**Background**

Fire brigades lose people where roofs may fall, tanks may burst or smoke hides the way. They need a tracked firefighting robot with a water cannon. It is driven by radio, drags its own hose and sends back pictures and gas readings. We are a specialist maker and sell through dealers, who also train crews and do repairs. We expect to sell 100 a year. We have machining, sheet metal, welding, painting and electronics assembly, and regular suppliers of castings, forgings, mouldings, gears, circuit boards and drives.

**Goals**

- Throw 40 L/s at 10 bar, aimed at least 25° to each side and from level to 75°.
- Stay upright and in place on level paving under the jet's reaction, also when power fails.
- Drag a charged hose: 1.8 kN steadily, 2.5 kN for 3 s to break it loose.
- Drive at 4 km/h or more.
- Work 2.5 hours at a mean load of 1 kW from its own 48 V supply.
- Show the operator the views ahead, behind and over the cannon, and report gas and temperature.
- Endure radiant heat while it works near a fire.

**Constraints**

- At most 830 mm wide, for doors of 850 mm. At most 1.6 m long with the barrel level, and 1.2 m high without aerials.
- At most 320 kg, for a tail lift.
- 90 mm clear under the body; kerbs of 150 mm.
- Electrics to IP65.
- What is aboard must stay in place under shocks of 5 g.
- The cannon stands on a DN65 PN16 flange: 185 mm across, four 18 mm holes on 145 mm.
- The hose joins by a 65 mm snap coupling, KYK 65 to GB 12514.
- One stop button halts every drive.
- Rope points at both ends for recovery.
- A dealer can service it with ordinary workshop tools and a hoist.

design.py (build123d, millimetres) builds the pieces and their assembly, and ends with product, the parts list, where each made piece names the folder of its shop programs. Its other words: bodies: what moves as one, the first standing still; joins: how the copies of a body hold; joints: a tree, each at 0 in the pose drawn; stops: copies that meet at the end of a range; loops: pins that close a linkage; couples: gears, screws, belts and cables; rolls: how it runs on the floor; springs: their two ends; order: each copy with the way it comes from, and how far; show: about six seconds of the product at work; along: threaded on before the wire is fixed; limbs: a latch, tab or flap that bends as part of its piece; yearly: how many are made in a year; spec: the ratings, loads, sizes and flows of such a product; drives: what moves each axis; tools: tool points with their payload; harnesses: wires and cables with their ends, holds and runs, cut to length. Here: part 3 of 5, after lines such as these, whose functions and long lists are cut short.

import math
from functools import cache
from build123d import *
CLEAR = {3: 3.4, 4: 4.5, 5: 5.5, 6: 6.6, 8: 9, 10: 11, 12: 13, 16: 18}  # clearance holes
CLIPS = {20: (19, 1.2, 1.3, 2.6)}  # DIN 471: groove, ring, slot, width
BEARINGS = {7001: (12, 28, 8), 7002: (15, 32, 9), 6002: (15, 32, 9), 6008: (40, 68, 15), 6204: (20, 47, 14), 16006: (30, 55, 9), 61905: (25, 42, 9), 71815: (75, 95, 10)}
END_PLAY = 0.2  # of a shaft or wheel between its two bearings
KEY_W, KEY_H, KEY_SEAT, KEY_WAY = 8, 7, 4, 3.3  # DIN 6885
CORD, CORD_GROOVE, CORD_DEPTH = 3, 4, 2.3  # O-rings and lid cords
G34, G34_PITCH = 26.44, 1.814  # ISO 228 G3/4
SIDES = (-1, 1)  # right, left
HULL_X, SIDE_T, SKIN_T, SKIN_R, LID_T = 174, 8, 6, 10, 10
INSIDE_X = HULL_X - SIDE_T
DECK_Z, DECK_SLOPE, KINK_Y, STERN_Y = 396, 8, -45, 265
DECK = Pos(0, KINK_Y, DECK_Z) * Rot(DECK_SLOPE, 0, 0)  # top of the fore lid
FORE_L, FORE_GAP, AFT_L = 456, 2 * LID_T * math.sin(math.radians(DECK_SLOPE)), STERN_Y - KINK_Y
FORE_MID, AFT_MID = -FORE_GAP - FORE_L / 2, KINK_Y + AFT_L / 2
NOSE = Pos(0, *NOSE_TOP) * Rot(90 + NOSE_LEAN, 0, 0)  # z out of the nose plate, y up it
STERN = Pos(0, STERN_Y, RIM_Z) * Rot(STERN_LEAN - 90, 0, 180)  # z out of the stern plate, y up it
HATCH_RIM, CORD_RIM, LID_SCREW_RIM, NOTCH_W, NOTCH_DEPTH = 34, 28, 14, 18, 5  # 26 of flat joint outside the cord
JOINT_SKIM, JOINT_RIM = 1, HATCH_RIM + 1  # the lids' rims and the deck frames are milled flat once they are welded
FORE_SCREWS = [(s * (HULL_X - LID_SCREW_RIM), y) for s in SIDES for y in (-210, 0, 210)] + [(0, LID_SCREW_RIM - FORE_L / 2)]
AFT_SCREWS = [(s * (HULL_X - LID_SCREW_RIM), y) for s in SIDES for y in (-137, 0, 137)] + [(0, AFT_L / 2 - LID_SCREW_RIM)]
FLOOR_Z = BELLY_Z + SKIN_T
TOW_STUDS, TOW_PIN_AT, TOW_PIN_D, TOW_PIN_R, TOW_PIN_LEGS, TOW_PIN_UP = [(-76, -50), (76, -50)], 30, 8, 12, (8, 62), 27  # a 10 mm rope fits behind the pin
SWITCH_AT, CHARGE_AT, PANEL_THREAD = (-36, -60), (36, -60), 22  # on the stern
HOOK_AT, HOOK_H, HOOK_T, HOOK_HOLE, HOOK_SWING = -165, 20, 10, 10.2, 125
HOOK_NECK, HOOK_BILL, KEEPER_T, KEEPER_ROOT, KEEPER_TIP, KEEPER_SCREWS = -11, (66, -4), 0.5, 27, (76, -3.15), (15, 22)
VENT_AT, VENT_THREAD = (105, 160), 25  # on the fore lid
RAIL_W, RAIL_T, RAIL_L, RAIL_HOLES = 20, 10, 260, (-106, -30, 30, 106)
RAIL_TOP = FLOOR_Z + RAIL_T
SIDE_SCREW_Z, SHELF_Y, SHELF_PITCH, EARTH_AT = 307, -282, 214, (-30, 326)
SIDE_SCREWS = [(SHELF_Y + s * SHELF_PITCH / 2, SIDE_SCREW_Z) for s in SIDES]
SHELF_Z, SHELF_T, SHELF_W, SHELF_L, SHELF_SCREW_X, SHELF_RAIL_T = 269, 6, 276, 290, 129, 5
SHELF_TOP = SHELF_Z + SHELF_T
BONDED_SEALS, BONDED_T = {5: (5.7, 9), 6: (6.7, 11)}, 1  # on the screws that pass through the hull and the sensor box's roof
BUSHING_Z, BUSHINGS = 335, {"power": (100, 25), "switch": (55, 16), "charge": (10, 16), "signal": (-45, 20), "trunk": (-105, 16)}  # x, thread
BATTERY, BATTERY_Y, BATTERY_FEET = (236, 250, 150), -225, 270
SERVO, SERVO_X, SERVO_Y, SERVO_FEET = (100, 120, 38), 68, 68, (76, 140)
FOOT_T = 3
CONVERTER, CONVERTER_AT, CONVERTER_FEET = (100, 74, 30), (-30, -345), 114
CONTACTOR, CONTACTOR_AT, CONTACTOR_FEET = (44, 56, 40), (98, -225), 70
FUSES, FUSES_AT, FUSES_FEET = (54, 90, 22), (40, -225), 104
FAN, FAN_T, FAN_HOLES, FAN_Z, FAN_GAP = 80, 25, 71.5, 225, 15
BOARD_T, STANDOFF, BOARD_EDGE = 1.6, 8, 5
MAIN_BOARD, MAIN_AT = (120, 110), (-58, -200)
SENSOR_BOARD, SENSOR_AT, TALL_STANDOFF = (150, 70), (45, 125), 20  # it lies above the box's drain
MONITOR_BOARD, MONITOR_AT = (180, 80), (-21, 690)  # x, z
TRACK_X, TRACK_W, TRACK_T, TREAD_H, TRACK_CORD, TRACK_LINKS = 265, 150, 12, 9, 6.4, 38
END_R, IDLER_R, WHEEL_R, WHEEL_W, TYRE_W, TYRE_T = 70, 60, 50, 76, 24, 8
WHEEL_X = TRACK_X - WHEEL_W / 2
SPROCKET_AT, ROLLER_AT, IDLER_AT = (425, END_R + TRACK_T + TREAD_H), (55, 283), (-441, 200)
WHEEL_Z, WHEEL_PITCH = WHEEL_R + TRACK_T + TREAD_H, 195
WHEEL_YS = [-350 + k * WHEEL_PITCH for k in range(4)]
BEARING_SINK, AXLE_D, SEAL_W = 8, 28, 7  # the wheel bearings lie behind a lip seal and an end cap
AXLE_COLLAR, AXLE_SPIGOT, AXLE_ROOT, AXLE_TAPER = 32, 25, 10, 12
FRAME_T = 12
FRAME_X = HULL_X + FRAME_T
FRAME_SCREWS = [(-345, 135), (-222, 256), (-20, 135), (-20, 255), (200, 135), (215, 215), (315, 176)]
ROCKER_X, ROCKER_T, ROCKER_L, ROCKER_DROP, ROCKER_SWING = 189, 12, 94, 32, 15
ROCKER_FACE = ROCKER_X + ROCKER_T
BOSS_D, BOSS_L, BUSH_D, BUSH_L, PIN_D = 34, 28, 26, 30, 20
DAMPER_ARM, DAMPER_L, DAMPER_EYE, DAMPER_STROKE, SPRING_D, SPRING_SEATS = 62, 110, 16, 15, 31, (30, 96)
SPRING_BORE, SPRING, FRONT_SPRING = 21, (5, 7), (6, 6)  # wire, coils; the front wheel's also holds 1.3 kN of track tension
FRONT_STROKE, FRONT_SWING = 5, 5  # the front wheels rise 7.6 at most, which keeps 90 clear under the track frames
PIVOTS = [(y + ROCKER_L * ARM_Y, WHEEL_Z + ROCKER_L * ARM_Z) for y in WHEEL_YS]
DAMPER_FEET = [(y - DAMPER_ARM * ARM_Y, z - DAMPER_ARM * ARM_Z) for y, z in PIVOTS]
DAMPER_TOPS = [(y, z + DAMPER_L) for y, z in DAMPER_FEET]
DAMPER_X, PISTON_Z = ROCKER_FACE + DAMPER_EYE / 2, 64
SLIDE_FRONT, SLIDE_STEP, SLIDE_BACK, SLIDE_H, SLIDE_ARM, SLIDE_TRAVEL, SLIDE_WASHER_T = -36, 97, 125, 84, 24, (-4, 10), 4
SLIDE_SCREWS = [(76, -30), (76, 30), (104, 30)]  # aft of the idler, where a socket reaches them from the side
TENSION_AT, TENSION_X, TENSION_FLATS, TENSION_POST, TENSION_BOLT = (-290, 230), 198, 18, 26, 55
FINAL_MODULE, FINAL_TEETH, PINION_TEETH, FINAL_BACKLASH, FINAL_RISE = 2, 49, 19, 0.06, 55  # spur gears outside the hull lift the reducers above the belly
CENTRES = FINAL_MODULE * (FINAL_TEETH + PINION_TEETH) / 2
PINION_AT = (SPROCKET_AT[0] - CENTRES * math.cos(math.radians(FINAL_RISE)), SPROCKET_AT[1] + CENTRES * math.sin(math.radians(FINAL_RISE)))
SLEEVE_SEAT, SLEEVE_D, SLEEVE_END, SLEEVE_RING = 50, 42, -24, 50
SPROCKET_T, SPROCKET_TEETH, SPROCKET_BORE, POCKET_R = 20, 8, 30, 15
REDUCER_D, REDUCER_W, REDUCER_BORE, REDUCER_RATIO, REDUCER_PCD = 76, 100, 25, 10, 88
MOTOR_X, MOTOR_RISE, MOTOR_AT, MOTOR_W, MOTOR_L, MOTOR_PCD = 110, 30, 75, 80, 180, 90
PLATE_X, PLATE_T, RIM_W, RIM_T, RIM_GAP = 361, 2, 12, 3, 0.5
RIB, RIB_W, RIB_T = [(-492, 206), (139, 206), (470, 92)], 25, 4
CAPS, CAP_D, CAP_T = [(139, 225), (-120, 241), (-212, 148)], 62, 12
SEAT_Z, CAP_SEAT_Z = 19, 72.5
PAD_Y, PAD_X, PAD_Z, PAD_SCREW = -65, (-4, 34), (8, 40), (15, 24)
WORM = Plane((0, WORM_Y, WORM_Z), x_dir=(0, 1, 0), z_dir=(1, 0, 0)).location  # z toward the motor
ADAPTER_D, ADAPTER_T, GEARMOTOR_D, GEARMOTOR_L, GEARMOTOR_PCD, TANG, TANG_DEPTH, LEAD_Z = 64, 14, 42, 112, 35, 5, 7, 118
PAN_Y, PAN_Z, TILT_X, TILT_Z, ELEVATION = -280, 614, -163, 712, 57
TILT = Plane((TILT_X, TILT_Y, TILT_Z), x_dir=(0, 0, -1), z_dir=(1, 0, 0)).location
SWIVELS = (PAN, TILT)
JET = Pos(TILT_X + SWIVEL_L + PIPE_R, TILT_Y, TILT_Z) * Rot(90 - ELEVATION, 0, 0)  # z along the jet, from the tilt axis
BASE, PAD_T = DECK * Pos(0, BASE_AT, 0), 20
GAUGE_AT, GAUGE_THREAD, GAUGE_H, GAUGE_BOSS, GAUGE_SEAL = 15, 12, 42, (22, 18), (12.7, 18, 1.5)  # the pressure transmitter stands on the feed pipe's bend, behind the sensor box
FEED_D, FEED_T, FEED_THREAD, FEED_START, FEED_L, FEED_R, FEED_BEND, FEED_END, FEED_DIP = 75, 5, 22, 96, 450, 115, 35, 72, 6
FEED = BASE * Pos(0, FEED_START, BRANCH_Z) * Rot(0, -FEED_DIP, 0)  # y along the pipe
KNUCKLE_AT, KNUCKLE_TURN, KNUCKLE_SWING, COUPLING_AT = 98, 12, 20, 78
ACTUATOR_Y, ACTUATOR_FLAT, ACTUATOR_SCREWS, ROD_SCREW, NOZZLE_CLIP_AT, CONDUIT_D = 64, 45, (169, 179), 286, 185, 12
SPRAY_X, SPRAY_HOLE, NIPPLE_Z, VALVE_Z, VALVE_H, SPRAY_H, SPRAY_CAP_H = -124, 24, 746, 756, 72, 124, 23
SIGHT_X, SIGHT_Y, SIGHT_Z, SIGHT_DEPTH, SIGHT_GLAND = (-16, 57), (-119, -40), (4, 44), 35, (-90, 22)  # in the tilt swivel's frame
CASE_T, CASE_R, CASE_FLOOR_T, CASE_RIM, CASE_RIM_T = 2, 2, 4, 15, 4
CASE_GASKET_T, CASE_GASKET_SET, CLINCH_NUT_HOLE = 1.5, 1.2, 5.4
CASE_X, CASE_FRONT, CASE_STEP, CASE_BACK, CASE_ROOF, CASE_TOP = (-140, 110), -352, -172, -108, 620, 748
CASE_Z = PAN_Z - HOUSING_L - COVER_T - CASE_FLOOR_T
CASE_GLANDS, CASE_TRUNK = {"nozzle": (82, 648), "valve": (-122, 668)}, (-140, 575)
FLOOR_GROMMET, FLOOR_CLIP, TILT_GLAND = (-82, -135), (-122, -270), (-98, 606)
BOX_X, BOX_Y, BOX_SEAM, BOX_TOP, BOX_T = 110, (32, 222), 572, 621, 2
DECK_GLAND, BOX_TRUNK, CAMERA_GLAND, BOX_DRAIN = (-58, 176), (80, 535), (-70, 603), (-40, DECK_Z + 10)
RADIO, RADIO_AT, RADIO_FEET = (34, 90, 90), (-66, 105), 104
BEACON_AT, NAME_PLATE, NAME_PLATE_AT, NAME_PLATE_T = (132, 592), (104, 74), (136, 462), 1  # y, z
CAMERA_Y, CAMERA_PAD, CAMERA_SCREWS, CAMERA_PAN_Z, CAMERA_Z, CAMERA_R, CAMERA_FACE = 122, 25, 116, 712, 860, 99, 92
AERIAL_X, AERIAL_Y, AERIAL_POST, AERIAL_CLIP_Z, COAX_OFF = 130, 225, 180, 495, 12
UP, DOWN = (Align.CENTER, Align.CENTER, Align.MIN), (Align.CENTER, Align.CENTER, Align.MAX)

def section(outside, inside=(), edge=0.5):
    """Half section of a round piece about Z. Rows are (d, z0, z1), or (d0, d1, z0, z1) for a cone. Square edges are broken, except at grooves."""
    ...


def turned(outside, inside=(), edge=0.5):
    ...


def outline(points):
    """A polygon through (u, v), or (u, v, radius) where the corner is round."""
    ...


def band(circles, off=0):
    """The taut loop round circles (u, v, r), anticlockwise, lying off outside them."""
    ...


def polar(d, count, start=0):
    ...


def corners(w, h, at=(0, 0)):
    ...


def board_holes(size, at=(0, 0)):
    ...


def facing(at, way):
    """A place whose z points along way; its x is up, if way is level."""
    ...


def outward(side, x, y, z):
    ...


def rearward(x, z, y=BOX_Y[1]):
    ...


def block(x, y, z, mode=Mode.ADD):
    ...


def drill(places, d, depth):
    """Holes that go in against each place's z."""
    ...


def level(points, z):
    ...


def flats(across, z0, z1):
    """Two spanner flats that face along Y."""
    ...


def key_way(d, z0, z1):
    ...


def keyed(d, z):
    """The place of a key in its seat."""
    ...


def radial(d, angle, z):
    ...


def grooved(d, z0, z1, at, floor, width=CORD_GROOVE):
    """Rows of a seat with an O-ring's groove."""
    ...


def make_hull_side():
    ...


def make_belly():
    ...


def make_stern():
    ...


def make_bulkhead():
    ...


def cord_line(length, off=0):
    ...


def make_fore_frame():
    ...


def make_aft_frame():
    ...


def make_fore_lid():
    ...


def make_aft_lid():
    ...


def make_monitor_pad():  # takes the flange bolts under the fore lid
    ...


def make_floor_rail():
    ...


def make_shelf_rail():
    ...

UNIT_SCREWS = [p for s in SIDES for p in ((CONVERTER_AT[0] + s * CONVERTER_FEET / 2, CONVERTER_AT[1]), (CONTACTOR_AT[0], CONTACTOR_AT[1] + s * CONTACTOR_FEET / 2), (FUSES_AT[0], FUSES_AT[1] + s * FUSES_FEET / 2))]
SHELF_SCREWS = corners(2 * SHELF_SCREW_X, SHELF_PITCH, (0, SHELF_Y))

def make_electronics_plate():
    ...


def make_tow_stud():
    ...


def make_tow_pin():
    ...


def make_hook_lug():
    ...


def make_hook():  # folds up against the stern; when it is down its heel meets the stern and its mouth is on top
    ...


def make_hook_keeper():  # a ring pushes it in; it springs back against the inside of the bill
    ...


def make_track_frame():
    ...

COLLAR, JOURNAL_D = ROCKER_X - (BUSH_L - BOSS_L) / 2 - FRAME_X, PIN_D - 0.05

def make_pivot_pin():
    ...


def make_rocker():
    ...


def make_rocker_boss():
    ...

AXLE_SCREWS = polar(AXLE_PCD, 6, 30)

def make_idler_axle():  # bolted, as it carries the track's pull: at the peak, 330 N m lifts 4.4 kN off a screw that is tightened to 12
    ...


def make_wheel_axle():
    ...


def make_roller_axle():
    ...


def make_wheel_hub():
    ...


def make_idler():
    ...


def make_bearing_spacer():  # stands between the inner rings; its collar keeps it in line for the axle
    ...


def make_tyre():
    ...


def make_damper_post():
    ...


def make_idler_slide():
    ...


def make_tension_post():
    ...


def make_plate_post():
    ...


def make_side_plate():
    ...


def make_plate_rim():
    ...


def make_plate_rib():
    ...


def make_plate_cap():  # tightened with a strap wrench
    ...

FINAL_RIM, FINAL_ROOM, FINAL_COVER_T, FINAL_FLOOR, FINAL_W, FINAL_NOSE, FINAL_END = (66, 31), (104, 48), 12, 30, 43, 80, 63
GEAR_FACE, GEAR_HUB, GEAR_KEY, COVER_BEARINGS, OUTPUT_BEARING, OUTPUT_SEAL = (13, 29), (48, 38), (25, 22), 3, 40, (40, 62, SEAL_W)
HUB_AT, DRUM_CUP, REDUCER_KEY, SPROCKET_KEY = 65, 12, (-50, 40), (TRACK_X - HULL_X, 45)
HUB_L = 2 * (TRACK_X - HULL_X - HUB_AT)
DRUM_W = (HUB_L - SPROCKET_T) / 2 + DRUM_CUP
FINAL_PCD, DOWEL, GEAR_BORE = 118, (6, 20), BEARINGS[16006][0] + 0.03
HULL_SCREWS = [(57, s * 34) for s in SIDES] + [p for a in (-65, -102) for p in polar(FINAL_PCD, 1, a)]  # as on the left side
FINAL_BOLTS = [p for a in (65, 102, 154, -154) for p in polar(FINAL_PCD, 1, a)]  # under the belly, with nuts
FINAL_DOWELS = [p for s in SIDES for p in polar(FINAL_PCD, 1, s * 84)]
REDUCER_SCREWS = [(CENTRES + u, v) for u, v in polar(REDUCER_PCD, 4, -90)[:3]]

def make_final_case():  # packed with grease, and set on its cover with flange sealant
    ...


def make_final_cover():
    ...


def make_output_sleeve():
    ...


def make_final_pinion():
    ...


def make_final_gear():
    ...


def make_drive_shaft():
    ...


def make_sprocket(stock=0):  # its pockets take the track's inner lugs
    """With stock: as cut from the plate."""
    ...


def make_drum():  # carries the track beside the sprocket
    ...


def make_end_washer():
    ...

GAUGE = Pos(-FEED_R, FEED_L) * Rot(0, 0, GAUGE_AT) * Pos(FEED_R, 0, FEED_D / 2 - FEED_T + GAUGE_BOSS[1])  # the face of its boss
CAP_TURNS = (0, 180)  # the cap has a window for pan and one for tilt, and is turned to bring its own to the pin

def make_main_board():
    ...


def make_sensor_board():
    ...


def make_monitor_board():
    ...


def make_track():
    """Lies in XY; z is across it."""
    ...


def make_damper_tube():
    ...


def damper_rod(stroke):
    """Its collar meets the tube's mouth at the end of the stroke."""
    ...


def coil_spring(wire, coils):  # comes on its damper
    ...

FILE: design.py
def reducer_lugs(side):
    """Its screws, in the frame of that side's reducer."""
    return [Rot(0, 0, side * (90 - FINAL_RISE)) * Pos(u - CENTRES, v, -SIDE_T) for u, v in REDUCER_SCREWS]


def reducer_case(side):
    """z = 0 is the hull's outer face."""
    face = motor_face(side)
    with BuildPart() as case:
        revolve(section([(REDUCER_D, -SIDE_T - REDUCER_W, -SIDE_T), (SLEEVE_SEAT - 0.05, -SIDE_T, -SIDE_T / 2 - 0.5)], edge=1), Axis.Z)
        with Locations(*reducer_lugs(side)):
            Cylinder(8, 16, align=DOWN)
        with BuildSketch(Plane(face)):
            RectangleRounded(MOTOR_W, MOTOR_W, 8)
        extrude(amount=-MOTOR_AT)
        drill([Pos()], SLEEVE_D, 0.5 - SLEEVE_END)
        drill([Pos(0, 0, -SIDE_T)], 40.2, 80)
        drill([Pos(0, 0, -29.9)], 58.2, 10.2)
        drill([face * Pos(0, 0, -13.9)], 40.2, 8.2)
        drill(reducer_lugs(side), 6, 14)
        drill([face], 70, 4)
        drill([face], 32.2, MOTOR_AT)
        drill([face * p for p in level(polar(MOTOR_PCD, 4, 45), 0)], 5, 13)
    return case.part


def motor_face(side):
    """In the frame of that side's reducer."""
    way = Vector(math.sin(math.radians(MOTOR_RISE)), side * math.cos(math.radians(MOTOR_RISE)), 0)
    return Plane(way * MOTOR_AT + Vector(0, 0, MOTOR_X - HULL_X), x_dir=(0, 0, 1), z_dir=way).location


def make_reducer_output():  # hollow shaft
    with BuildPart() as hub:
        revolve(section([(40, -SIDE_T - 80, -40), (58, -40, -30), (40, -30, SLEEVE_END - 1)], [(REDUCER_BORE, -SIDE_T - 80, SLEEVE_END - 1)]), Axis.Z)
        key_way(REDUCER_BORE, -SIDE_T - 80, -SIDE_T)
    return hub.part


def make_reducer_input():
    with BuildPart() as hub:
        revolve(section([(32, 21 - MOTOR_AT, -22), (40, -22, -14), (32, -14, -5)], [(19, -32, -5)]), Axis.Z)
        block((0, 12.3), (-3, 3), (-32, 0), Mode.SUBTRACT)
    return hub.part


def make_drive_motor():
    with BuildPart() as motor:
        with BuildSketch():
            RectangleRounded(MOTOR_W, MOTOR_W, 8)
        extrude(amount=10)
        with BuildSketch() as body:
            Rectangle(MOTOR_W, MOTOR_W)
            chamfer(body.vertices(), 24)
        extrude(amount=MOTOR_L - 55)
        revolve(section([(69.9, -3, 0), (76, 0, MOTOR_L - 22), (70, MOTOR_L - 22, MOTOR_L)]), Axis.Z)  # pilot, brake, encoder
        drill([Pos(0, 0, 100)], 19.2, 103)
        drill(level(polar(MOTOR_PCD, 4, 45), 10), CLEAR[5], 10)
    return motor.part


def make_motor_shaft():  # with its key
    with BuildPart() as shaft:
        revolve(section([(19, -30, 100)]), Axis.Z)
        block((0, 12), (-3, 3), (-28, -7))
    return shaft.part


def make_gear_motor():
    with BuildPart() as motor:
        revolve(section([(25, -2.5, 0), (GEARMOTOR_D, 0, GEARMOTOR_L - 12), (38, GEARMOTOR_L - 12, GEARMOTOR_L)], [(10.2, -2.5, 12)]), Axis.Z)
        drill([p * Rot(180, 0, 0) for p in level(polar(GEARMOTOR_PCD, 4), 0)], 4, 8)
    return motor.part


def make_gear_motor_shaft():
    with BuildPart() as shaft:
        revolve(section([(10, -10.5, 12)]), Axis.Z)
        flats(TANG - 0.03, -11, -3.5)
    return shaft.part


def make_actuator():
    first, last = ACTUATOR_SCREWS
    with BuildPart() as case:
        block((-9, 9), (ACTUATOR_FLAT, ACTUATOR_FLAT + 4), (first - 6, last + 6))
        block((-14, 14), (ACTUATOR_FLAT, ACTUATOR_Y + 14), (last + 6, last + 34))
        with Locations(facing((0, ACTUATOR_Y, last + 19), (0, 1, 0))):
            Cylinder(11, 26, align=UP)
        with Locations((0, ACTUATOR_Y, last + 34)):
            Cylinder(10, ROD_SCREW - last - 42, align=UP)
        drill([Pos(0, ACTUATOR_Y, ROD_SCREW - 8)], 10.1, 45)
        drill([facing((0, ACTUATOR_Y + 11, z), (0, 1, 0)) for z in ACTUATOR_SCREWS], CLEAR[4], 30)
    return case.part


def make_actuator_rod():
    with BuildPart() as rod:
        with Locations((0, ACTUATOR_Y, ROD_SCREW)):
            Cylinder(5, 53, align=DOWN)
        block((-6, 6), (ACTUATOR_FLAT, ACTUATOR_Y + 5), (ROD_SCREW - 6, ROD_SCREW + 22))
        drill([facing((0, ACTUATOR_Y + 5, ROD_SCREW), (0, 1, 0))], CLEAR[4], 30)
    return rod.part


def make_valve():
    with BuildPart() as valve:
        for z in (0, VALVE_H - 16):
            with BuildSketch(Plane.XY.offset(z)):
                RegularPolygon(18, 6, major_radius=False)
            extrude(amount=16)
        revolve(section([(32, 10, 22), (32, 42, 22, 30), (42, 30, 44), (42, 32, 44, 52), (32, 52, 60)]), Axis.Z)
        with Locations(facing((0, 0, VALVE_H / 2 + 4), (-1, 0, 0))):
            Cylinder(16, 28, align=UP)
            with Locations((0, 0, 28)):
                Cylinder(27, 10, align=UP)  # diaphragm cover
                with PolarLocations(21, 4, 45):
                    Cylinder(4, 14, align=UP)  # its screws
            Cylinder(13, 46, align=UP)
        with Locations(facing((0, 0, VALVE_H / 2), (0, -1, 0))):
            Cylinder(10, 26, align=UP)
        drill([Pos(0, 0, VALVE_H), Rot(180, 0, 0)], G34, 15)
        drill([Pos(0, 0, VALVE_H)], 18, VALVE_H)
    return valve.part


def make_valve_coil():
    with BuildPart() as coil:
        with Locations(facing((-46, 0, VALVE_H / 2 + 4), (-1, 0, 0))):
            Cylinder(25, 30, align=UP)
        fillet(coil.edges().filter_by(GeomType.CIRCLE), 4)
        block((-76, -40), (-15, 15), (-2, 18))
    return coil.part


def make_inlet_socket():
    with BuildPart() as socket:
        revolve(section([(94, 2 - FEED_THREAD, 2), (106, 2, 14), (100, 14, 24), (106, 24, 56), (106, 94, 56, 72), (94, 72, KNUCKLE_AT)], [(FEED_D, 2 - FEED_THREAD, 0), (62, 0, KNUCKLE_AT)], 1), Axis.Z)
        with Locations(Pos(0, 0, KNUCKLE_AT) * Rot(94, 0, 0)):
            Cylinder(21, 112)  # ears of the knuckle
            with Locations((0, 0, 55), (0, 0, -55)):
                Cylinder(11, 8, mode=Mode.SUBTRACT)
        with Locations((0, 0, KNUCKLE_AT)):
            Sphere(44.1, rotation=(0, 0, 30), mode=Mode.SUBTRACT)
        drill([Pos(0, 0, KNUCKLE_AT)], 62, 60)
    return socket.part


def make_inlet_ball():
    with BuildPart() as ball:
        Sphere(44)
        revolve(section([(70, 0, 30), (70, 90, 30, 40), (90, 40, COUPLING_AT), (FEED_D, COUPLING_AT, COUPLING_AT + 18)], edge=1), Axis.Z)
        drill([Pos(0, 0, COUPLING_AT + 18)], 62, COUPLING_AT + 70)
    return ball.part


def make_hose_coupling():  # GB 12514 snap coupling KYK 65, male half
    return turned([(98, 0, 24), (86, 24, 30), (93, 30, 38), (82, 38, 78), (86, 78, 90), (86, 80, 90, 96)], [(FEED_D, 0, 19), (62, 19, 96)], 1)


CAMERA_OUTLET = facing((0, 92, 38), (0, 1, 0))


def make_camera_base():
    high = CAMERA_PAN_Z - BOX_TOP - CAMERA_PAD
    with BuildPart() as base:
        with BuildSketch():
            RectangleRounded(142, 142, 14)
        extrude(amount=8)
        revolve(section([(146, 3, 12), (146, 140, 12, 18), (140, 18, high), (60, high, high + 20)], edge=1), Axis.Z)
        with Locations(CAMERA_OUTLET):
            Cylinder(11, 32, align=DOWN)
        drill(level(corners(CAMERA_SCREWS, CAMERA_SCREWS), 8), CLEAR[6], 8)
        with Locations((0, 0, high)), PolarLocations(70, 2, 45):  # seams of its shell
            Box(3, 3, 24, align=DOWN, mode=Mode.SUBTRACT)
        drill([radial(140, a, 24) for a in range(45, 360, 90)], 6, 3)  # screws of its shell
    return base.part


def make_camera_yoke():
    """z = 0 is the tilt axis."""
    low = CAMERA_PAN_Z - CAMERA_Z
    with BuildPart() as yoke:
        with BuildSketch(Plane.XZ):
            with BuildLine():
                Polyline((0, CAMERA_R), (0, low + 0.5), (80, low + 0.5))
                TangentArc((CAMERA_R, -60), (80, low + 0.5), tangent=(0, -1))
                Line((CAMERA_R, -60), (CAMERA_R, 0))
                CenterArc((0, 0), CAMERA_R, 0, 90)
            make_face()
        revolve(axis=Axis.Z)
        extrude(Plane.XZ * Face(band([(0, -48, 66), (0, 100, 66)])), amount=120, both=True, mode=Mode.SUBTRACT)
        with BuildPart(mode=Mode.SUBTRACT):  # room for the hood to look straight down
            revolve(outline([(-66, 0), (66, 0), (66, 95), (50, 117), (30, 128), (0, 132), (-30, 128), (-50, 117), (-66, 95)]), Axis.X)
            split(bisect_by=Plane.XY.offset(-CAMERA_FACE - 24))
        for s in SIDES:
            with Locations(outward(s, 86, 0, 0)):
                Cone(33, 29, 14, align=UP)  # bearing cover
            drill([outward(s, 66, 0, 0) * Rot(180, 0, 0)], 30.2, 14)
            drill([outward(s, CAMERA_R, y, z) for y, z in ((-52, 4), (52, 4), (-50, -42), (50, -42))], 6, 19)  # screws of the arm's cover
            drill([outward(s, CAMERA_R, 0, -82)], 6, 5)
            drill([outward(s, CAMERA_R, 0, 48)], 6, 17)
        drill([radial(2 * CAMERA_R, a, -123) for a in range(45, 360, 90)], 8, 13)  # screws of its skirt
        drill([Pos(0, 0, low) * Rot(180, 0, 0)], 60.2, 20)
    return yoke.part


def make_camera_head():
    with BuildPart() as head:
        Sphere(CAMERA_R, rotation=(0, 90, 0))
        Box(130, 200, 200, mode=Mode.INTERSECT)
        with Locations(facing((0, 0, 0), (0, -1, 0))):
            Cylinder(63, CAMERA_FACE + 22, align=UP)
        visor = outline([(-CAMERA_FACE, -70), (-CAMERA_FACE, -5), (-CAMERA_FACE - 22, 50), (-CAMERA_FACE - 22, 70), (-130, 70), (-130, -70)])
        extrude(Plane.YZ * visor, amount=70, both=True, mode=Mode.SUBTRACT)
        drill([facing((0, -130, 0), (0, -1, 0))], 118, 136 - CAMERA_FACE)
        Cylinder(15, 158, rotation=(0, 90, 0))
        drill([Rot(lean, 0, 0) * Rot(0, side, 0) * Pos(0, 0, CAMERA_R) for lean, side in ((35, -36), (19, 8), (35, 36))], 6, 3)  # screws of its shell
    return head.part


def make_camera_lamps():
    with BuildPart() as ring:
        revolve(section([(118, 0, 4)], [(68, 0, 4)]), Axis.Z)
        with Locations((0, 0, 4)), PolarLocations(46.5, 12):
            Cone(5, 10, 3, align=DOWN, mode=Mode.SUBTRACT)
            Cylinder(3.5, 3, align=DOWN)
    return ring.part


def make_camera_bezel():
    return turned([(68, 0, 7)], [(48, 0, 7)], 1)


def make_camera_lens():
    return turned([(48, 0, 4)])


def make_eye():  # aiming and rear camera
    return turned([(16, -10, 0), (27, 0, 5), (27, 18, 5, 11)], [(9, 8, 11)])


def make_beacon():
    """z = 0 is the wall; x is up."""
    with BuildPart() as beacon:
        revolve(section([(16, -10, 0), (26, 0, 6), (18, 6, 20)]), Axis.Z)
        with Locations(facing((-42, 0, 32), (1, 0, 0))):
            Cylinder(19, 70, align=UP)
    return beacon.part


def make_beacon_dome():
    with BuildPart() as dome:
        with Locations(facing((28, 0, 32), (1, 0, 0))):
            Cylinder(21, 32, align=UP)
        fillet(dome.edges().sort_by(Axis.X)[-1], 15)
    return dome.part


def aerial(tip, coils):
    """z = 0 is the top of its post."""
    rows, z = [(8, -10, 0), (16, 0, 12), (16, 6, 12, 24)], 24
    for low, high in coils:
        rows, z = rows + [(4, z, low), (11, low, high)], high
    with BuildPart() as whip:
        revolve(section([*rows, (3, z, tip - 12), (5, tip - 12, tip)]), Axis.Z)
        block((-4, 4), (0, COAX_OFF + 4), (1, 10))  # cable outlet
    return whip.part


def make_aerial_clip():
    with BuildPart() as clip:
        extrude(Face(band([(0, 0, 11), (0, COAX_OFF, 4)])), amount=6, both=True)
        drill([Pos(0, 0, 6)], 16, 12)
        drill([Pos(0, COAX_OFF, 6)], 2.9, 12)
    return clip.part


def make_stop_button():
    return turned([(20, -40, -10), (PANEL_THREAD, -10, 0), (30, 0, 10), (20, 10, 18), (40, 18, 26), (40, 28, 26, 31)])


def make_gas_detector():
    return turned([(20, -24, -10), (PANEL_THREAD, -10, 0), (44, 0, 26), (36, 26, 36)], [(26, 33, 36)], 1)


def fitting(thread, length, across, d, high):
    """A bought part that is screwed in by its hexagon."""
    with BuildPart() as piece:
        revolve(section([(thread, -length, 0), (d, 0, high)]), Axis.Z)
        hexagon(across, 0, 6)
    return piece.part


def make_main_switch():
    with BuildPart() as switch:
        revolve(section([(20, -36, -10), (PANEL_THREAD, -10, 0), (36, 0, 10)]), Axis.Z)
        block((-4, 4), (-16, 16), (10, 24))
    return switch.part


def make_charge_socket():  # with its cap on
    return turned([(18, -22, -10), (PANEL_THREAD, -10, 0), (32, 0, 4), (28, 4, 20)])


def unit(size, feet, screw, sockets=()):
    """A box with sockets on top and a foot plate that has holes at feet."""
    Box(*size, align=UP)
    for x, y, *mouth in sockets:
        with Locations((x, y, size[2])):
            Box(*mouth, SOCKET_H, align=UP)
    w, l = (max(2 * abs(p[k]) + 14 for p in feet) for k in (0, 1))
    Box(max(w, 20), max(l, 20), FOOT_T, align=UP)
    drill(level(feet, FOOT_T), CLEAR[screw], FOOT_T)


BATTERY_SCREWS = corners(2 * RAIL_HOLES[-1], BATTERY_FEET)
FUSE_STUDS = {"in": (-18, 34), "out": (0, -34), "minus": (0, 34), "return": (18, 34)}
SOCKET_H, FUSE_SOCKET, PRECHARGE_SOCKET = 6, (-14, 4, 10, 18), (12, 4, 10, 10)  # sockets: x, y, width, length
SERVO_SOCKETS = {"supply": (0, -45, 24, 13), "bus in": (-36, -18, 14, 7), "bus out": (36, -18, 14, 7), "encoder": (0, 8, 13, 9), "motor": (0, 45, 32, 14)}
RADIO_SOCKETS = {"signals": (0, -28, 8, 25), "data": (0, 14, 8, 8), "video": (0, 34, 8, 8)}
CONTACTOR_STUDS = {"in": (0, -14), "out": (0, 14)}


def make_battery():
    with BuildPart() as pack:
        unit(BATTERY, BATTERY_SCREWS, 5)
    return pack.part


def make_servo_drive():
    with BuildPart() as drive:
        unit(SERVO, corners(*SERVO_FEET), 5, SERVO_SOCKETS.values())
    return drive.part


def make_converter():
    with BuildPart() as converter:
        unit(CONVERTER, [(s * CONVERTER_FEET / 2, 0) for s in SIDES], 4)
        with Locations((0, 0, CONVERTER[2])), GridLocations(10, 0, 9, 1):
            Box(6, CONVERTER[1], 8, align=DOWN, mode=Mode.SUBTRACT)
    return converter.part


def studded(size, feet, studs, *sockets):
    with BuildPart() as box:
        unit(size, [(0, s * feet / 2) for s in SIDES], 4, sockets)
        with Locations(*level(studs.values(), size[2])):
            Cylinder(3, 12, align=UP)
    return box.part


def make_radio():
    with BuildPart() as radio:
        unit(RADIO, [(0, s * RADIO_FEET / 2) for s in SIDES], 4, RADIO_SOCKETS.values())
    return radio.part


def make_fan():
    with BuildPart() as fan:
        with BuildSketch():
            RectangleRounded(FAN, FAN, 4)
            Circle(FAN / 2 - 2, mode=Mode.SUBTRACT)
            Circle(16)
            with PolarLocations(27, 7):
                Rectangle(24, 5)
        extrude(amount=FAN_T)
        drill(level(corners(FAN_HOLES, FAN_HOLES), FAN_T), CLEAR[4], FAN_T)
    return fan.part


# Standard parts
CAP_HEADS = {3: (5.5, 2.5), 4: (7, 3), 5: (8.5, 4), 6: (10, 5), 8: (13, 6), 10: (16, 8)}  # ISO 4762: head, key
BUTTON_HEADS = {3: (5.7, 1.65, 2), 4: (7.6, 2.2, 2.5), 5: (9.5, 2.75, 3), 8: (14, 4.4, 5)}  # ISO 7380: head, height, key
HEXAGONS = {5: (8, 3.5, 4.7), 6: (10, 4, 5.2), 8: (13, 5.3, 6.8), 10: (16, 6.4, 8.4), 16: (24, 10, 14.8)}  # across flats, head, nut
GLANDS = {12: (14, 19), 16: (18, 21), 20: (22, 24), 25: (28, 27)}  # across flats, height


def hexagon(across, z0, z1, mode=Mode.ADD):
    extrude(Plane.XY.offset(z0) * outline(polar(across / math.cos(math.pi / 6), 6)), amount=z1 - z0, mode=mode)


@cache
def cap_screw(d, length):
    head, key = CAP_HEADS[d]
    with BuildPart() as screw:
        revolve(section([(d, -length, 0), (head, 0, d)], edge=0.3), Axis.Z)
        hexagon(key, d / 2, d, Mode.SUBTRACT)
    return screw.part


@cache
def button_screw(d, length):
    head, high, key = BUTTON_HEADS[d]
    with BuildPart() as screw:
        revolve(section([(d, -length, 0), (head, 0, 0.2 * high), (head, 0.8 * head, 0.2 * high, 0.7 * high), (0.8 * head, 0.5 * head, 0.7 * high, high)], edge=0), Axis.Z)
        hexagon(key, 0.3 * high, high, Mode.SUBTRACT)
    return screw.part


@cache
def hex_bolt(d, length):
    with BuildPart() as bolt:
        Cylinder(d / 2, length, align=DOWN)
        hexagon(HEXAGONS[d][0], 0, HEXAGONS[d][1])
    return bolt.part


def set_screw(d, length):
    with BuildPart() as screw:
        revolve(section([(d, -length, 0)]), Axis.Z)
        hexagon(d / 2, -d / 2, 0, Mode.SUBTRACT)
    return screw.part


@cache
def shoulder_screw():
    with BuildPart() as screw:
        revolve(section([(8, -13, 0), (9.98, 0, DAMPER_EYE), (16, DAMPER_EYE, DAMPER_EYE + 7)], edge=0.3), Axis.Z)
        hexagon(5, DAMPER_EYE + 3, DAMPER_EYE + 7, Mode.SUBTRACT)
    return screw.part


@cache
def nut(d, across=None, high=None):
    with BuildPart() as piece:
        hexagon(across or HEXAGONS[d][0], 0, high or HEXAGONS[d][2])
        Cylinder(d / 2, 40, mode=Mode.SUBTRACT)
    return piece.part


def nylon_nut():  # ISO 7040 M10
    with BuildPart() as piece:
        add(nut(10))
        revolve(section([(15, 12.8, 8.4, 11.4)], [(10, 8.4, 11.4)], 0), Axis.Z)
    return piece.part


def make_grease_nipple():
    with BuildPart() as nipple:
        revolve(section([(6, -6, 0), (6, 0, 4), (6, 4.5, 4, 6), (4.5, 6.5, 6, 7.5), (6.5, 3, 7.5, 10)], edge=0), Axis.Z)
        hexagon(7, 0, 3)
    return nipple.part


def lock_nut(d):
    return nut(d, d + 3 + (d > 16), 3)


def clinch_nut():
    return turned([(CLINCH_NUT_HOLE, -0.9, 0), (7.9, 0, 2)], [(4, -0.9, 2)], 0)


def dowel(d, length):
    return turned([(d, 0, length)])


def end_cap():
    d = BEARINGS[6204][1]
    return turned([(d, 0, SEAL_W)], [(d - 4, 0, SEAL_W - 2)])


@cache
def ring(bore, d, high):
    return turned([(d, 0, high)], [(bore, 0, high)], 0.3)


def ball_row(size, play=0):
    bore, d, width = BEARINGS[size]
    land, balls = bore + 0.32 * (d - bore) + 3 * (size == 71815), bore + 0.75 * (d - bore)
    return grooved(land + 5 * play, 0, width, width / 2, balls + play, width / 2 + play)


@cache
def inner_ring(size):
    bore, _, width = BEARINGS[size]
    return turned(ball_row(size), [(bore, 0, width)], 0.3)


@cache
def outer_ring(size):
    _, d, width = BEARINGS[size]
    return turned([(d, 0, width)], ball_row(size, 0.06), 0.3)


@cache
def circlip(size):
    groove, t, _, width = CLIPS[size]
    with BuildPart() as clip:
        with BuildSketch():
            Circle(groove / 2 + width)
            Circle(groove / 2, mode=Mode.SUBTRACT)
            Rectangle(size, size / 6, align=(Align.MIN, Align.CENTER), mode=Mode.SUBTRACT)
        extrude(amount=t)
    return clip.part


@cache
def key(length):
    with BuildPart() as piece:
        with BuildSketch():
            SlotOverall(length, KEY_W)
        extrude(amount=KEY_H)
    return piece.part


@cache
def o_ring(bore, cord=CORD):
    with BuildPart() as seal:
        Torus((bore + cord) / 2, cord / 2)
    return seal.part


def lid_cord(length):
    path = cord_line(length)
    with BuildPart() as cord:
        with BuildSketch(Plane(path @ 0, z_dir=path % 0)):
            Circle(CORD / 2)
        sweep(path=path)
    return cord.part


@cache
def gland(d, cable):
    across, high = GLANDS[d]
    with BuildPart() as piece:
        revolve(section([(d, -6, 0), (d - 1, 0, high - 4), (across - 1, d - 3, high - 4, high)], edge=0), Axis.Z)
        hexagon(across, 0, 5)
        hexagon(across, 8, high - 4)
        drill([Pos(0, 0, high)], cable, high + 6)
        drill([Pos(0, 0, 8)], d - 4, 14)
    return piece.part


@cache
def grommet(hole, bore, panel, lip=2.5):
    return turned([(hole + 5, -2, 0), (hole, 0, panel), (hole + 2 * lip, panel, panel + 2)], [(bore, -2, panel + 2)], 0)

def blind_grommet(hole, panel):
    return turned([(hole + 5, -2, 0), (hole, 0, panel), (hole + 3, panel, panel + 2)], [(hole - 4, 0, panel + 2)], 0)


@cache
def p_clip(d):
    """Its screw stands at the origin; the cable runs along y, 16 to the side."""
    with BuildPart() as clip:
        block((-16, 6), (-6, 6), (0, 2))
        with Locations(facing((-16, 0, d / 2 + 2), (0, 1, 0))):
            Cylinder(d / 2 + 1.9, 12)
            Cylinder(d / 2, 12, mode=Mode.SUBTRACT)
        drill([Pos(0, 0, 2)], CLEAR[4], 2)
    return clip.part


@cache
def standoff(high):
    with BuildPart() as post:
        hexagon(5.5, 0, high)
        Cylinder(1.5, 6, align=DOWN)
        drill([Pos(0, 0, high)], 3, 6)
    return post.part


# Places


def on_side(side, x, t):
    """For a plate drawn in (y, z) whose inner face is x from the middle."""
    return Plane.YZ.offset(x if side > 0 else -x - t).location


def across(y):
    """For a plate drawn in (x, z) whose rear face is at y."""
    return Plane.XZ.offset(-y).location


def spot(place, *at):
    return [round(v, 3) for v in (place * Pos(*at or (0, 0, 0))).position]


def heading(place, way=(0, 0, 1)):
    return [round(v, 6) for v in (place * Pos(*way)).position - place.position]


def at_each(places, piece):
    return [place * piece for place in places]


def within(bases, *places):
    return [base * place for base in bases for place in places]


FLIP = Rot(180, 0, 0)
STATIONS = [(s, k) for s in SIDES for k in range(len(WHEEL_YS))]
HUBS = [outward(s, WHEEL_X, WHEEL_YS[k], WHEEL_Z) for s, k in STATIONS] + [outward(s, WHEEL_X, *at) for at in (ROLLER_AT, IDLER_AT) for s in SIDES]
HUB_BEARINGS = within(HUBS, Pos(0, 0, BEARING_SINK), Pos(0, 0, WHEEL_W - BEARING_SINK - BEARINGS[6204][2]))
DAMPERS = [Pos(s * DAMPER_X, *DAMPER_FEET[k]) for s, k in STATIONS]
OUTPUTS = [outward(s, HULL_X, *SPROCKET_AT) for s in SIDES]
FINALS = [base * Rot(0, 0, s * (90 - FINAL_RISE)) for base, s in zip(OUTPUTS, SIDES)]
PINIONS = [base * Pos(CENTRES, 0) * Rot(0, 0, (s * (90 - FINAL_RISE) * FINAL_TEETH + 180 * (PINION_TEETH - 1)) / PINION_TEETH) for base, s in zip(FINALS, SIDES)]
FINAL_SCREW_AT, FINAL_BOLT_AT = ([base * Pos(u, s * v) for base, s in zip(FINALS, SIDES) for u, v in holes] for holes in (HULL_SCREWS, FINAL_BOLTS))
REDUCERS = [outward(s, HULL_X, *PINION_AT) for s in SIDES]
REDUCER_SCREW_AT = [base * lug * Pos(0, 0, SIDE_T) for base, s in zip(REDUCERS, SIDES) for lug in reducer_lugs(s)]
MOTORS = [base * motor_face(s) for base, s in zip(REDUCERS, SIDES)]
TENSIONERS = [facing((s * TENSION_X, *TENSION_AT), (0, 1, 0)) for s in SIDES]
IDLER_AXLES = [outward(s, ROCKER_FACE, *IDLER_AT) * Rot(0, 0, 90) for s in SIDES]
SLIDE_CLAMPS = [outward(s, ROCKER_FACE, IDLER_AT[0] + u, IDLER_AT[1] + v) for s in SIDES for u, v in SLIDE_SCREWS]
WORMS = within(SWIVELS, WORM)
SWIVEL_CAPS = [base * Rot(0, 0, turn) for base, turn in zip(SWIVELS, CAP_TURNS)]
SWIVEL_BEARINGS = within(SWIVELS, Pos(0, 0, SEAT_Z), Pos(0, 0, CAP_SEAT_Z))
FORE, AFT = DECK * Pos(0, FORE_MID, -LID_T), Pos(0, AFT_MID, DECK_Z - LID_T)  # undersides of the lids
HOOK = STERN * Pos(0, HOOK_AT, HOOK_H) * Plane.YZ.location
TRANSMITTER = FEED * GAUGE * Pos(0, 0, GAUGE_SEAL[2])
VALVE = Pos(SPRAY_X, PAN_Y, VALVE_Z)
CAMERA = Pos(0, CAMERA_Y, CAMERA_Z)
WINDOW = CAMERA * facing((0, 6 - CAMERA_FACE, 0), (0, -1, 0))
CAMERA_BOLTS = level(corners(CAMERA_SCREWS, CAMERA_SCREWS, (0, CAMERA_Y)), BOX_TOP)
BEACON = outward(-1, BOX_X, *BEACON_AT)
SIGHT_EYE = TILT * facing((PAD_SCREW[0], SIGHT_Y[0], PAD_SCREW[1]), (0, -1, 0))
BOARDS = [Pos(*MAIN_AT, SHELF_TOP), Pos(*SENSOR_AT, DECK_Z) * Rot(0, 0, -90), Plane((MONITOR_AT[0], CASE_STEP + CASE_T, MONITOR_AT[1]), x_dir=(1, 0, 0), z_dir=(0, 1, 0)).location]
BOARD_POSTS = [base * Pos(*p) for base, size in zip(BOARDS, (MAIN_BOARD, SENSOR_BOARD, MONITOR_BOARD)) for p in board_holes(size)]
BULKHEAD_Y = KINK_Y + SKIN_T + 2
BUSHING_AT = {name: rearward(x, BUSHING_Z, BULKHEAD_Y) for name, (x, _) in BUSHINGS.items()}
FAN_POSTS = [rearward(x, z, BULKHEAD_Y) for x, z in corners(FAN_HOLES, FAN_HOLES, (0, FAN_Z))]
TRUNK_GLANDS = [outward(1, BOX_X, *BOX_TRUNK), outward(1, CASE_X[1], *CASE_TRUNK)]
FRONT_GLANDS = [facing((x, CASE_STEP, z), (0, -1, 0)) for x, z in CASE_GLANDS.values()]
SIGHT_OUTLET = TILT * facing((SIGHT_X[1], *SIGHT_GLAND), (1, 0, 0))
SIGHT_CLIP = Pos(FLOOR_CLIP[0] + 16, FLOOR_CLIP[1], CASE_Z) * FLIP
NOZZLE_CLIP = JET * Plane((0, -ACTUATOR_FLAT, NOZZLE_CLIP_AT), x_dir=(-1, 0, 0), z_dir=(0, -1, 0)).location
AERIALS = [Pos(s * AERIAL_X, AERIAL_Y, DECK_Z) for s in SIDES]

if __name__ == "__main__":
    assembly = Compound(children=[
        make_belly(),  # Belly-1
        *at_each([on_side(s, INSIDE_X, SIDE_T) for s in SIDES], make_hull_side()),  # Hull side
        make_stern(),  # Stern-1
        across(BULKHEAD_Y) * make_bulkhead(),  # Bulkhead-1
        *at_each([Pos(0, y + s * apart / 2, FLOOR_Z) for y, apart in ((BATTERY_Y, BATTERY_FEET), (SERVO_Y, SERVO_FEET[1])) for s in SIDES], make_floor_rail()),  # Floor rail
        FORE * Pos(0, 0, -LID_T) * make_fore_frame(),  # Fore frame-1
        AFT * Pos(0, 0, -LID_T) * make_aft_frame(),  # Aft frame-1
        FORE * Pos(0, 0, JOINT_SKIM + CORD / 2 - CORD_DEPTH) * lid_cord(FORE_L),  # Fore lid seal-1
        AFT * Pos(0, 0, JOINT_SKIM + CORD / 2 - CORD_DEPTH) * lid_cord(AFT_L),  # Aft lid seal-1
        FORE * make_fore_lid(),  # Fore lid-1
        AFT * make_aft_lid(),  # Aft lid-1
        BASE * Pos(0, 0, -LID_T - PAD_T) * make_monitor_pad(),  # Monitor pad-1
        FORE * Pos(*VENT_AT, LID_T) * fitting(VENT_THREAD, 10, 36, 35, 14),  # Battery vent-1
        *at_each(within([FORE], *level(FORE_SCREWS, LID_T - NOTCH_DEPTH)) + within([AFT], *level(AFT_SCREWS, LID_T - NOTCH_DEPTH)), button_screw(8, 16)),  # Lid screw
        *at_each(within([NOSE], *level(TOW_STUDS, 0)), make_tow_stud()),  # Tow stud
        *at_each([Pos(*spot(NOSE, x, y, TOW_PIN_AT)) * Pos(-TOW_PIN_LEGS[0] - TOW_PIN_R, 0, TOW_PIN_UP) for x, y in TOW_STUDS], make_tow_pin()),  # Tow pin
        *at_each(within([HOOK], Pos(0, 0, -HOOK_T / 2 - SKIN_T - 0.5), Pos(0, 0, HOOK_T / 2 + 0.2)), make_hook_lug()),  # Hook lug
        HOOK * Pos(0, 0, -HOOK_T / 2) * make_hook(),  # Hook-1
        HOOK * Pos(0, 0, (1 - HOOK_T) / 2) * make_hook_keeper(),  # Hook keeper-1
        *at_each([HOOK * facing((u, HOOK_NECK - KEEPER_T, 0), (0, -1, 0)) for u in KEEPER_SCREWS], button_screw(3, 5)),  # Keeper screw
        HOOK * Pos(0, 0, -HOOK_T / 2 - 0.5) * ring(10.5, 20, 0.5),  # Hook wave washer-1
        HOOK * Pos(0, 0, HOOK_T / 2 + SKIN_T + 0.2) * hex_bolt(10, 35),  # Hook bolt-1
        HOOK * Pos(0, 0, -HOOK_T / 2 - SKIN_T - 0.5) * FLIP * nylon_nut(),  # Hook nut-1
        # Running gear
        *at_each([on_side(s, HULL_X, FRAME_T) for s in SIDES], make_track_frame()),  # Track frame
        *at_each([outward(s, FRAME_X, *p) for s in SIDES for p in FRAME_SCREWS], cap_screw(8, 20)),  # Frame screw
        *at_each([outward(s, FRAME_X, *PIVOTS[k]) for s, k in STATIONS], make_pivot_pin()),  # Pivot pin
        *at_each([on_side(s, ROCKER_X, ROCKER_T) * Pos(*PIVOTS[k]) * Rot(0, 0, 180 + ROCKER_DROP) for s, k in STATIONS], make_rocker()),  # Rocker
        *at_each([outward(s, ROCKER_X, *PIVOTS[k]) for s, k in STATIONS], make_rocker_boss()),  # Rocker boss
        *at_each([outward(s, FRAME_X + COLLAR, *PIVOTS[k]) for s, k in STATIONS], ring(PIN_D, BUSH_D, BUSH_L)),  # Rocker bush
        *at_each([outward(s, FRAME_X + COLLAR + BUSH_L + 0.15, *PIVOTS[k]) for s, k in STATIONS], circlip(PIN_D)),  # Pivot circlip
        *at_each([outward(s, ROCKER_FACE, WHEEL_YS[k], WHEEL_Z) for s, k in STATIONS], make_wheel_axle()),  # Wheel axle
        *at_each(IDLER_AXLES, make_idler_axle()),  # Idler axle
        *at_each(within(IDLER_AXLES, *level(AXLE_SCREWS, AXLE_ROOT)), cap_screw(8, 20)),  # Axle screw
        *at_each([outward(s, FRAME_X, *ROLLER_AT) for s in SIDES], make_roller_axle()),  # Roller axle
        *at_each(HUBS[:-2], make_wheel_hub()),  # Wheel hub
        *at_each(within(HUBS[:-2], Pos(), Pos(0, 0, WHEEL_W - TYRE_W)), make_tyre()),  # Tyre
        *at_each(HUBS[-2:], make_idler()),  # Idler
        *at_each(HUB_BEARINGS, inner_ring(6204)),  # Wheel bearing inner
        *at_each(HUB_BEARINGS, outer_ring(6204)),  # Wheel bearing outer
        *at_each(within(HUBS, Pos(0, 0, BEARING_SINK + BEARINGS[6204][2])), make_bearing_spacer()),  # Bearing spacer
        *at_each(within(HUBS, Pos(0, 0, WHEEL_W - BEARING_SINK + END_PLAY)), circlip(PIN_D)),  # Wheel circlip
        *at_each(HUBS, ring(AXLE_D, BEARINGS[6204][1], SEAL_W)),  # Wheel seal
        *at_each(within(HUBS, Pos(0, 0, WHEEL_W - SEAL_W)), end_cap()),  # Wheel end cap
        *at_each([outward(s, FRAME_X, *DAMPER_TOPS[k]) for s, k in STATIONS], make_damper_post()),  # Damper post
        *at_each(DAMPERS, make_damper_tube()),  # Damper tube
        *at_each([base for base, (_, k) in zip(DAMPERS, STATIONS) if k], damper_rod(DAMPER_STROKE)),  # Damper rod
        *at_each([base for base, (_, k) in zip(DAMPERS, STATIONS) if not k], damper_rod(FRONT_STROKE)),  # Front damper rod
        *at_each([base * Pos(0, 0, SPRING_SEATS[0]) for base, (_, k) in zip(DAMPERS, STATIONS) if k], coil_spring(*SPRING)),  # Spring
        *at_each([base * Pos(0, 0, SPRING_SEATS[0]) for base, (_, k) in zip(DAMPERS, STATIONS) if not k], coil_spring(*FRONT_SPRING)),  # Front spring
        *at_each([outward(s, ROCKER_FACE, *ends[k]) for ends in (DAMPER_FEET, DAMPER_TOPS) for s, k in STATIONS], shoulder_screw()),  # Damper screw
        *at_each([on_side(s, FRAME_X, ROCKER_FACE - FRAME_X) * Pos(*IDLER_AT) for s in SIDES], make_idler_slide()),  # Idler slide
        *at_each(SLIDE_CLAMPS, ring(10.5, 25, SLIDE_WASHER_T)),  # Slide washer
        *at_each(within(SLIDE_CLAMPS, Pos(0, 0, SLIDE_WASHER_T)), hex_bolt(10, 30)),  # Slide bolt
        *at_each([outward(s, FRAME_X, *TENSION_AT) for s in SIDES], make_tension_post()),  # Tension post
        *at_each(within(TENSIONERS, Pos(0, 0, IDLER_AT[0] + SLIDE_BACK - TENSION_AT[0] + TENSION_BOLT)), hex_bolt(10, TENSION_BOLT)),  # Tension bolt
        *at_each(within(TENSIONERS, Pos(0, 0, TENSION_FLATS / 2)), nut(10)),  # Tension nut
        *at_each([on_side(s, TRACK_X, 0) for s in SIDES], make_track()),  # Track
        *at_each([outward(s, FRAME_X, *p) for s in SIDES for p in CAPS], make_plate_post()),  # Plate post
        *at_each([on_side(s, PLATE_X, PLATE_T) for s in SIDES], make_side_plate()),  # Side plate
        *at_each([on_side(s, PLATE_X - RIM_W, RIM_W) for s in SIDES], make_plate_rim()),  # Plate rim
        *at_each([on_side(s, PLATE_X - RIB_W, RIB_W) for s in SIDES], make_plate_rib()),  # Plate rib
        *at_each([outward(s, PLATE_X + PLATE_T, *p) for s in SIDES for p in CAPS], make_plate_cap()),  # Plate cap
        # Track drives
        REDUCERS[0] * reducer_case(-1),  # Right reducer-1
        REDUCERS[1] * reducer_case(1),  # Left reducer-1
        *at_each(PINIONS, make_reducer_output()),  # Reducer output
        *at_each(MOTORS, make_reducer_input()),  # Reducer input
        *at_each(MOTORS, make_drive_motor()),  # Drive motor
        *at_each(MOTORS, make_motor_shaft()),  # Drive motor shaft
        *at_each(within(MOTORS, *level(polar(MOTOR_PCD, 4, 45), 10)), cap_screw(5, 20)),  # Drive motor screw
        *at_each(REDUCER_SCREW_AT, ring(*BONDED_SEALS[6], BONDED_T)),  # Bonded seal M6
        *at_each(within(REDUCER_SCREW_AT, Pos(0, 0, BONDED_T)), cap_screw(6, 20)),  # Reducer screw
        *at_each(FINALS, make_final_case()),  # Final drive case
        *at_each(FINALS, make_final_cover()),  # Final drive cover
        *at_each(within(FINALS, *level(FINAL_DOWELS, FINAL_COVER_T - 8)), dowel(*DOWEL)),  # Final drive dowel
        *at_each(within(FINAL_SCREW_AT, Pos(0, 0, FINAL_W)), cap_screw(8, 50)),  # Final drive screw
        *at_each(within(FINAL_BOLT_AT, Pos(0, 0, FINAL_W)), cap_screw(8, 55)),  # Final drive bolt
        *at_each(within(FINAL_BOLT_AT, FLIP), nut(8)),  # Final drive nut
        *at_each(REDUCERS, make_output_sleeve()),  # Output sleeve
        *at_each(within(REDUCERS, Pos(0, 0, CORD_DEPTH - CORD / 2)), o_ring(SLEEVE_RING)),  # Sleeve O-ring
        *at_each(PINIONS, make_final_pinion()),  # Final pinion
        *at_each(within(PINIONS, Pos(0, 0, COVER_BEARINGS)), inner_ring(61905)),  # Pinion bearing inner
        *at_each(within(PINIONS, Pos(0, 0, COVER_BEARINGS)), outer_ring(61905)),  # Pinion bearing outer
        *at_each(within(PINIONS, Pos(0, 0, FINAL_FLOOR)), inner_ring(6002)),  # Pinion end bearing inner
        *at_each(within(PINIONS, Pos(0, 0, FINAL_FLOOR)), outer_ring(6002)),  # Pinion end bearing outer
        *at_each(OUTPUTS, make_drive_shaft()),  # Drive shaft
        *at_each(OUTPUTS, make_final_gear()),  # Final gear
        *at_each(within(OUTPUTS, Pos(0, 0, COVER_BEARINGS)), inner_ring(16006)),  # Gear bearing inner
        *at_each(within(OUTPUTS, Pos(0, 0, COVER_BEARINGS)), outer_ring(16006)),  # Gear bearing outer
        *at_each(within(OUTPUTS, Pos(0, 0, OUTPUT_BEARING)), inner_ring(6008)),  # Output bearing inner
        *at_each(within(OUTPUTS, Pos(0, 0, OUTPUT_BEARING)), outer_ring(6008)),  # Output bearing outer
        *at_each(within(OUTPUTS, Pos(0, 0, FINAL_END - SEAL_W)), ring(*OUTPUT_SEAL)),  # Shaft seal
        *at_each(within(PINIONS, keyed(REDUCER_BORE, REDUCER_KEY[0])), key(REDUCER_KEY[1])),  # Reducer key
        *at_each(within(OUTPUTS, keyed(BEARINGS[16006][0], GEAR_KEY[0])), key(GEAR_KEY[1])),  # Gear key
        *at_each(within(OUTPUTS, keyed(SPROCKET_BORE, SPROCKET_KEY[0])), key(SPROCKET_KEY[1])),  # Sprocket key
        *at_each(within(OUTPUTS, Pos(0, 0, HUB_AT + DRUM_W - DRUM_CUP)), make_sprocket()),  # Sprocket
        *at_each(within(OUTPUTS, Pos(0, 0, HUB_AT - DRUM_CUP), Pos(0, 0, HUB_AT + HUB_L + DRUM_CUP) * FLIP), make_drum()),  # Drum
        *at_each(within(OUTPUTS, Pos(0, 0, HUB_AT + HUB_L)), make_end_washer()),  # End washer
        *at_each(within(OUTPUTS, Pos(0, 0, HUB_AT + HUB_L + SKIN_T)), hex_bolt(10, 25)),  # End bolt
        # Electrics in the hull
        Pos(0, BATTERY_Y, RAIL_TOP) * make_battery(),  # Battery-1
        *at_each([Pos(s * SERVO_X, SERVO_Y, RAIL_TOP) for s in SIDES], make_servo_drive()),  # Servo drive
        *at_each(level([(x, y + BATTERY_Y) for x, y in BATTERY_SCREWS] + [p for s in SIDES for p in corners(*SERVO_FEET, (s * SERVO_X, SERVO_Y))], RAIL_TOP + FOOT_T), cap_screw(5, 10)),  # Floor screw
        *at_each([Pos(s * INSIDE_X, SHELF_Y, SHELF_Z - SHELF_RAIL_T) * Rot(0, 0, 90 - 90 * s) for s in SIDES], make_shelf_rail()),  # Shelf rail
        *at_each([outward(s, HULL_X, *p) for s in SIDES for p in (*SIDE_SCREWS, EARTH_AT)], ring(*BONDED_SEALS[5], BONDED_T)),  # Bonded seal M5
        *at_each([outward(s, HULL_X + BONDED_T, *p) for s in SIDES for p in SIDE_SCREWS], cap_screw(5, 14)),  # Side screw
        *at_each([outward(s, HULL_X + BONDED_T, *EARTH_AT) for s in SIDES], cap_screw(5, 16)),  # Earth screw
        *at_each([outward(s, INSIDE_X, *EARTH_AT) * FLIP for s in SIDES], nut(5)),  # Earth nut
        Pos(0, SHELF_Y, SHELF_Z) * make_electronics_plate(),  # Electronics plate-1
        Pos(*CONVERTER_AT, SHELF_TOP) * make_converter(),  # Converter-1
        Pos(*CONTACTOR_AT, SHELF_TOP) * studded(CONTACTOR, CONTACTOR_FEET, CONTACTOR_STUDS),  # Contactor-1
        Pos(*FUSES_AT, SHELF_TOP) * studded(FUSES, FUSES_FEET, FUSE_STUDS, FUSE_SOCKET, PRECHARGE_SOCKET),  # Fuse box-1
        *at_each(level(SHELF_SCREWS, SHELF_TOP), cap_screw(4, 10)),  # Shelf screw
        *at_each(level(UNIT_SCREWS, SHELF_TOP + FOOT_T), cap_screw(4, 8)),  # Unit screw
        BOARDS[0] * Pos(0, 0, STANDOFF) * make_main_board(),  # Main board-1
        BOARDS[1] * Pos(0, 0, TALL_STANDOFF) * make_sensor_board(),  # Sensor board-1
        BOARDS[2] * Pos(0, 0, STANDOFF) * make_monitor_board(),  # Monitor board-1
        *at_each(BOARD_POSTS[:4], standoff(STANDOFF)),  # Standoff
        *at_each(BOARD_POSTS[4:8], standoff(TALL_STANDOFF)),  # Tall standoff
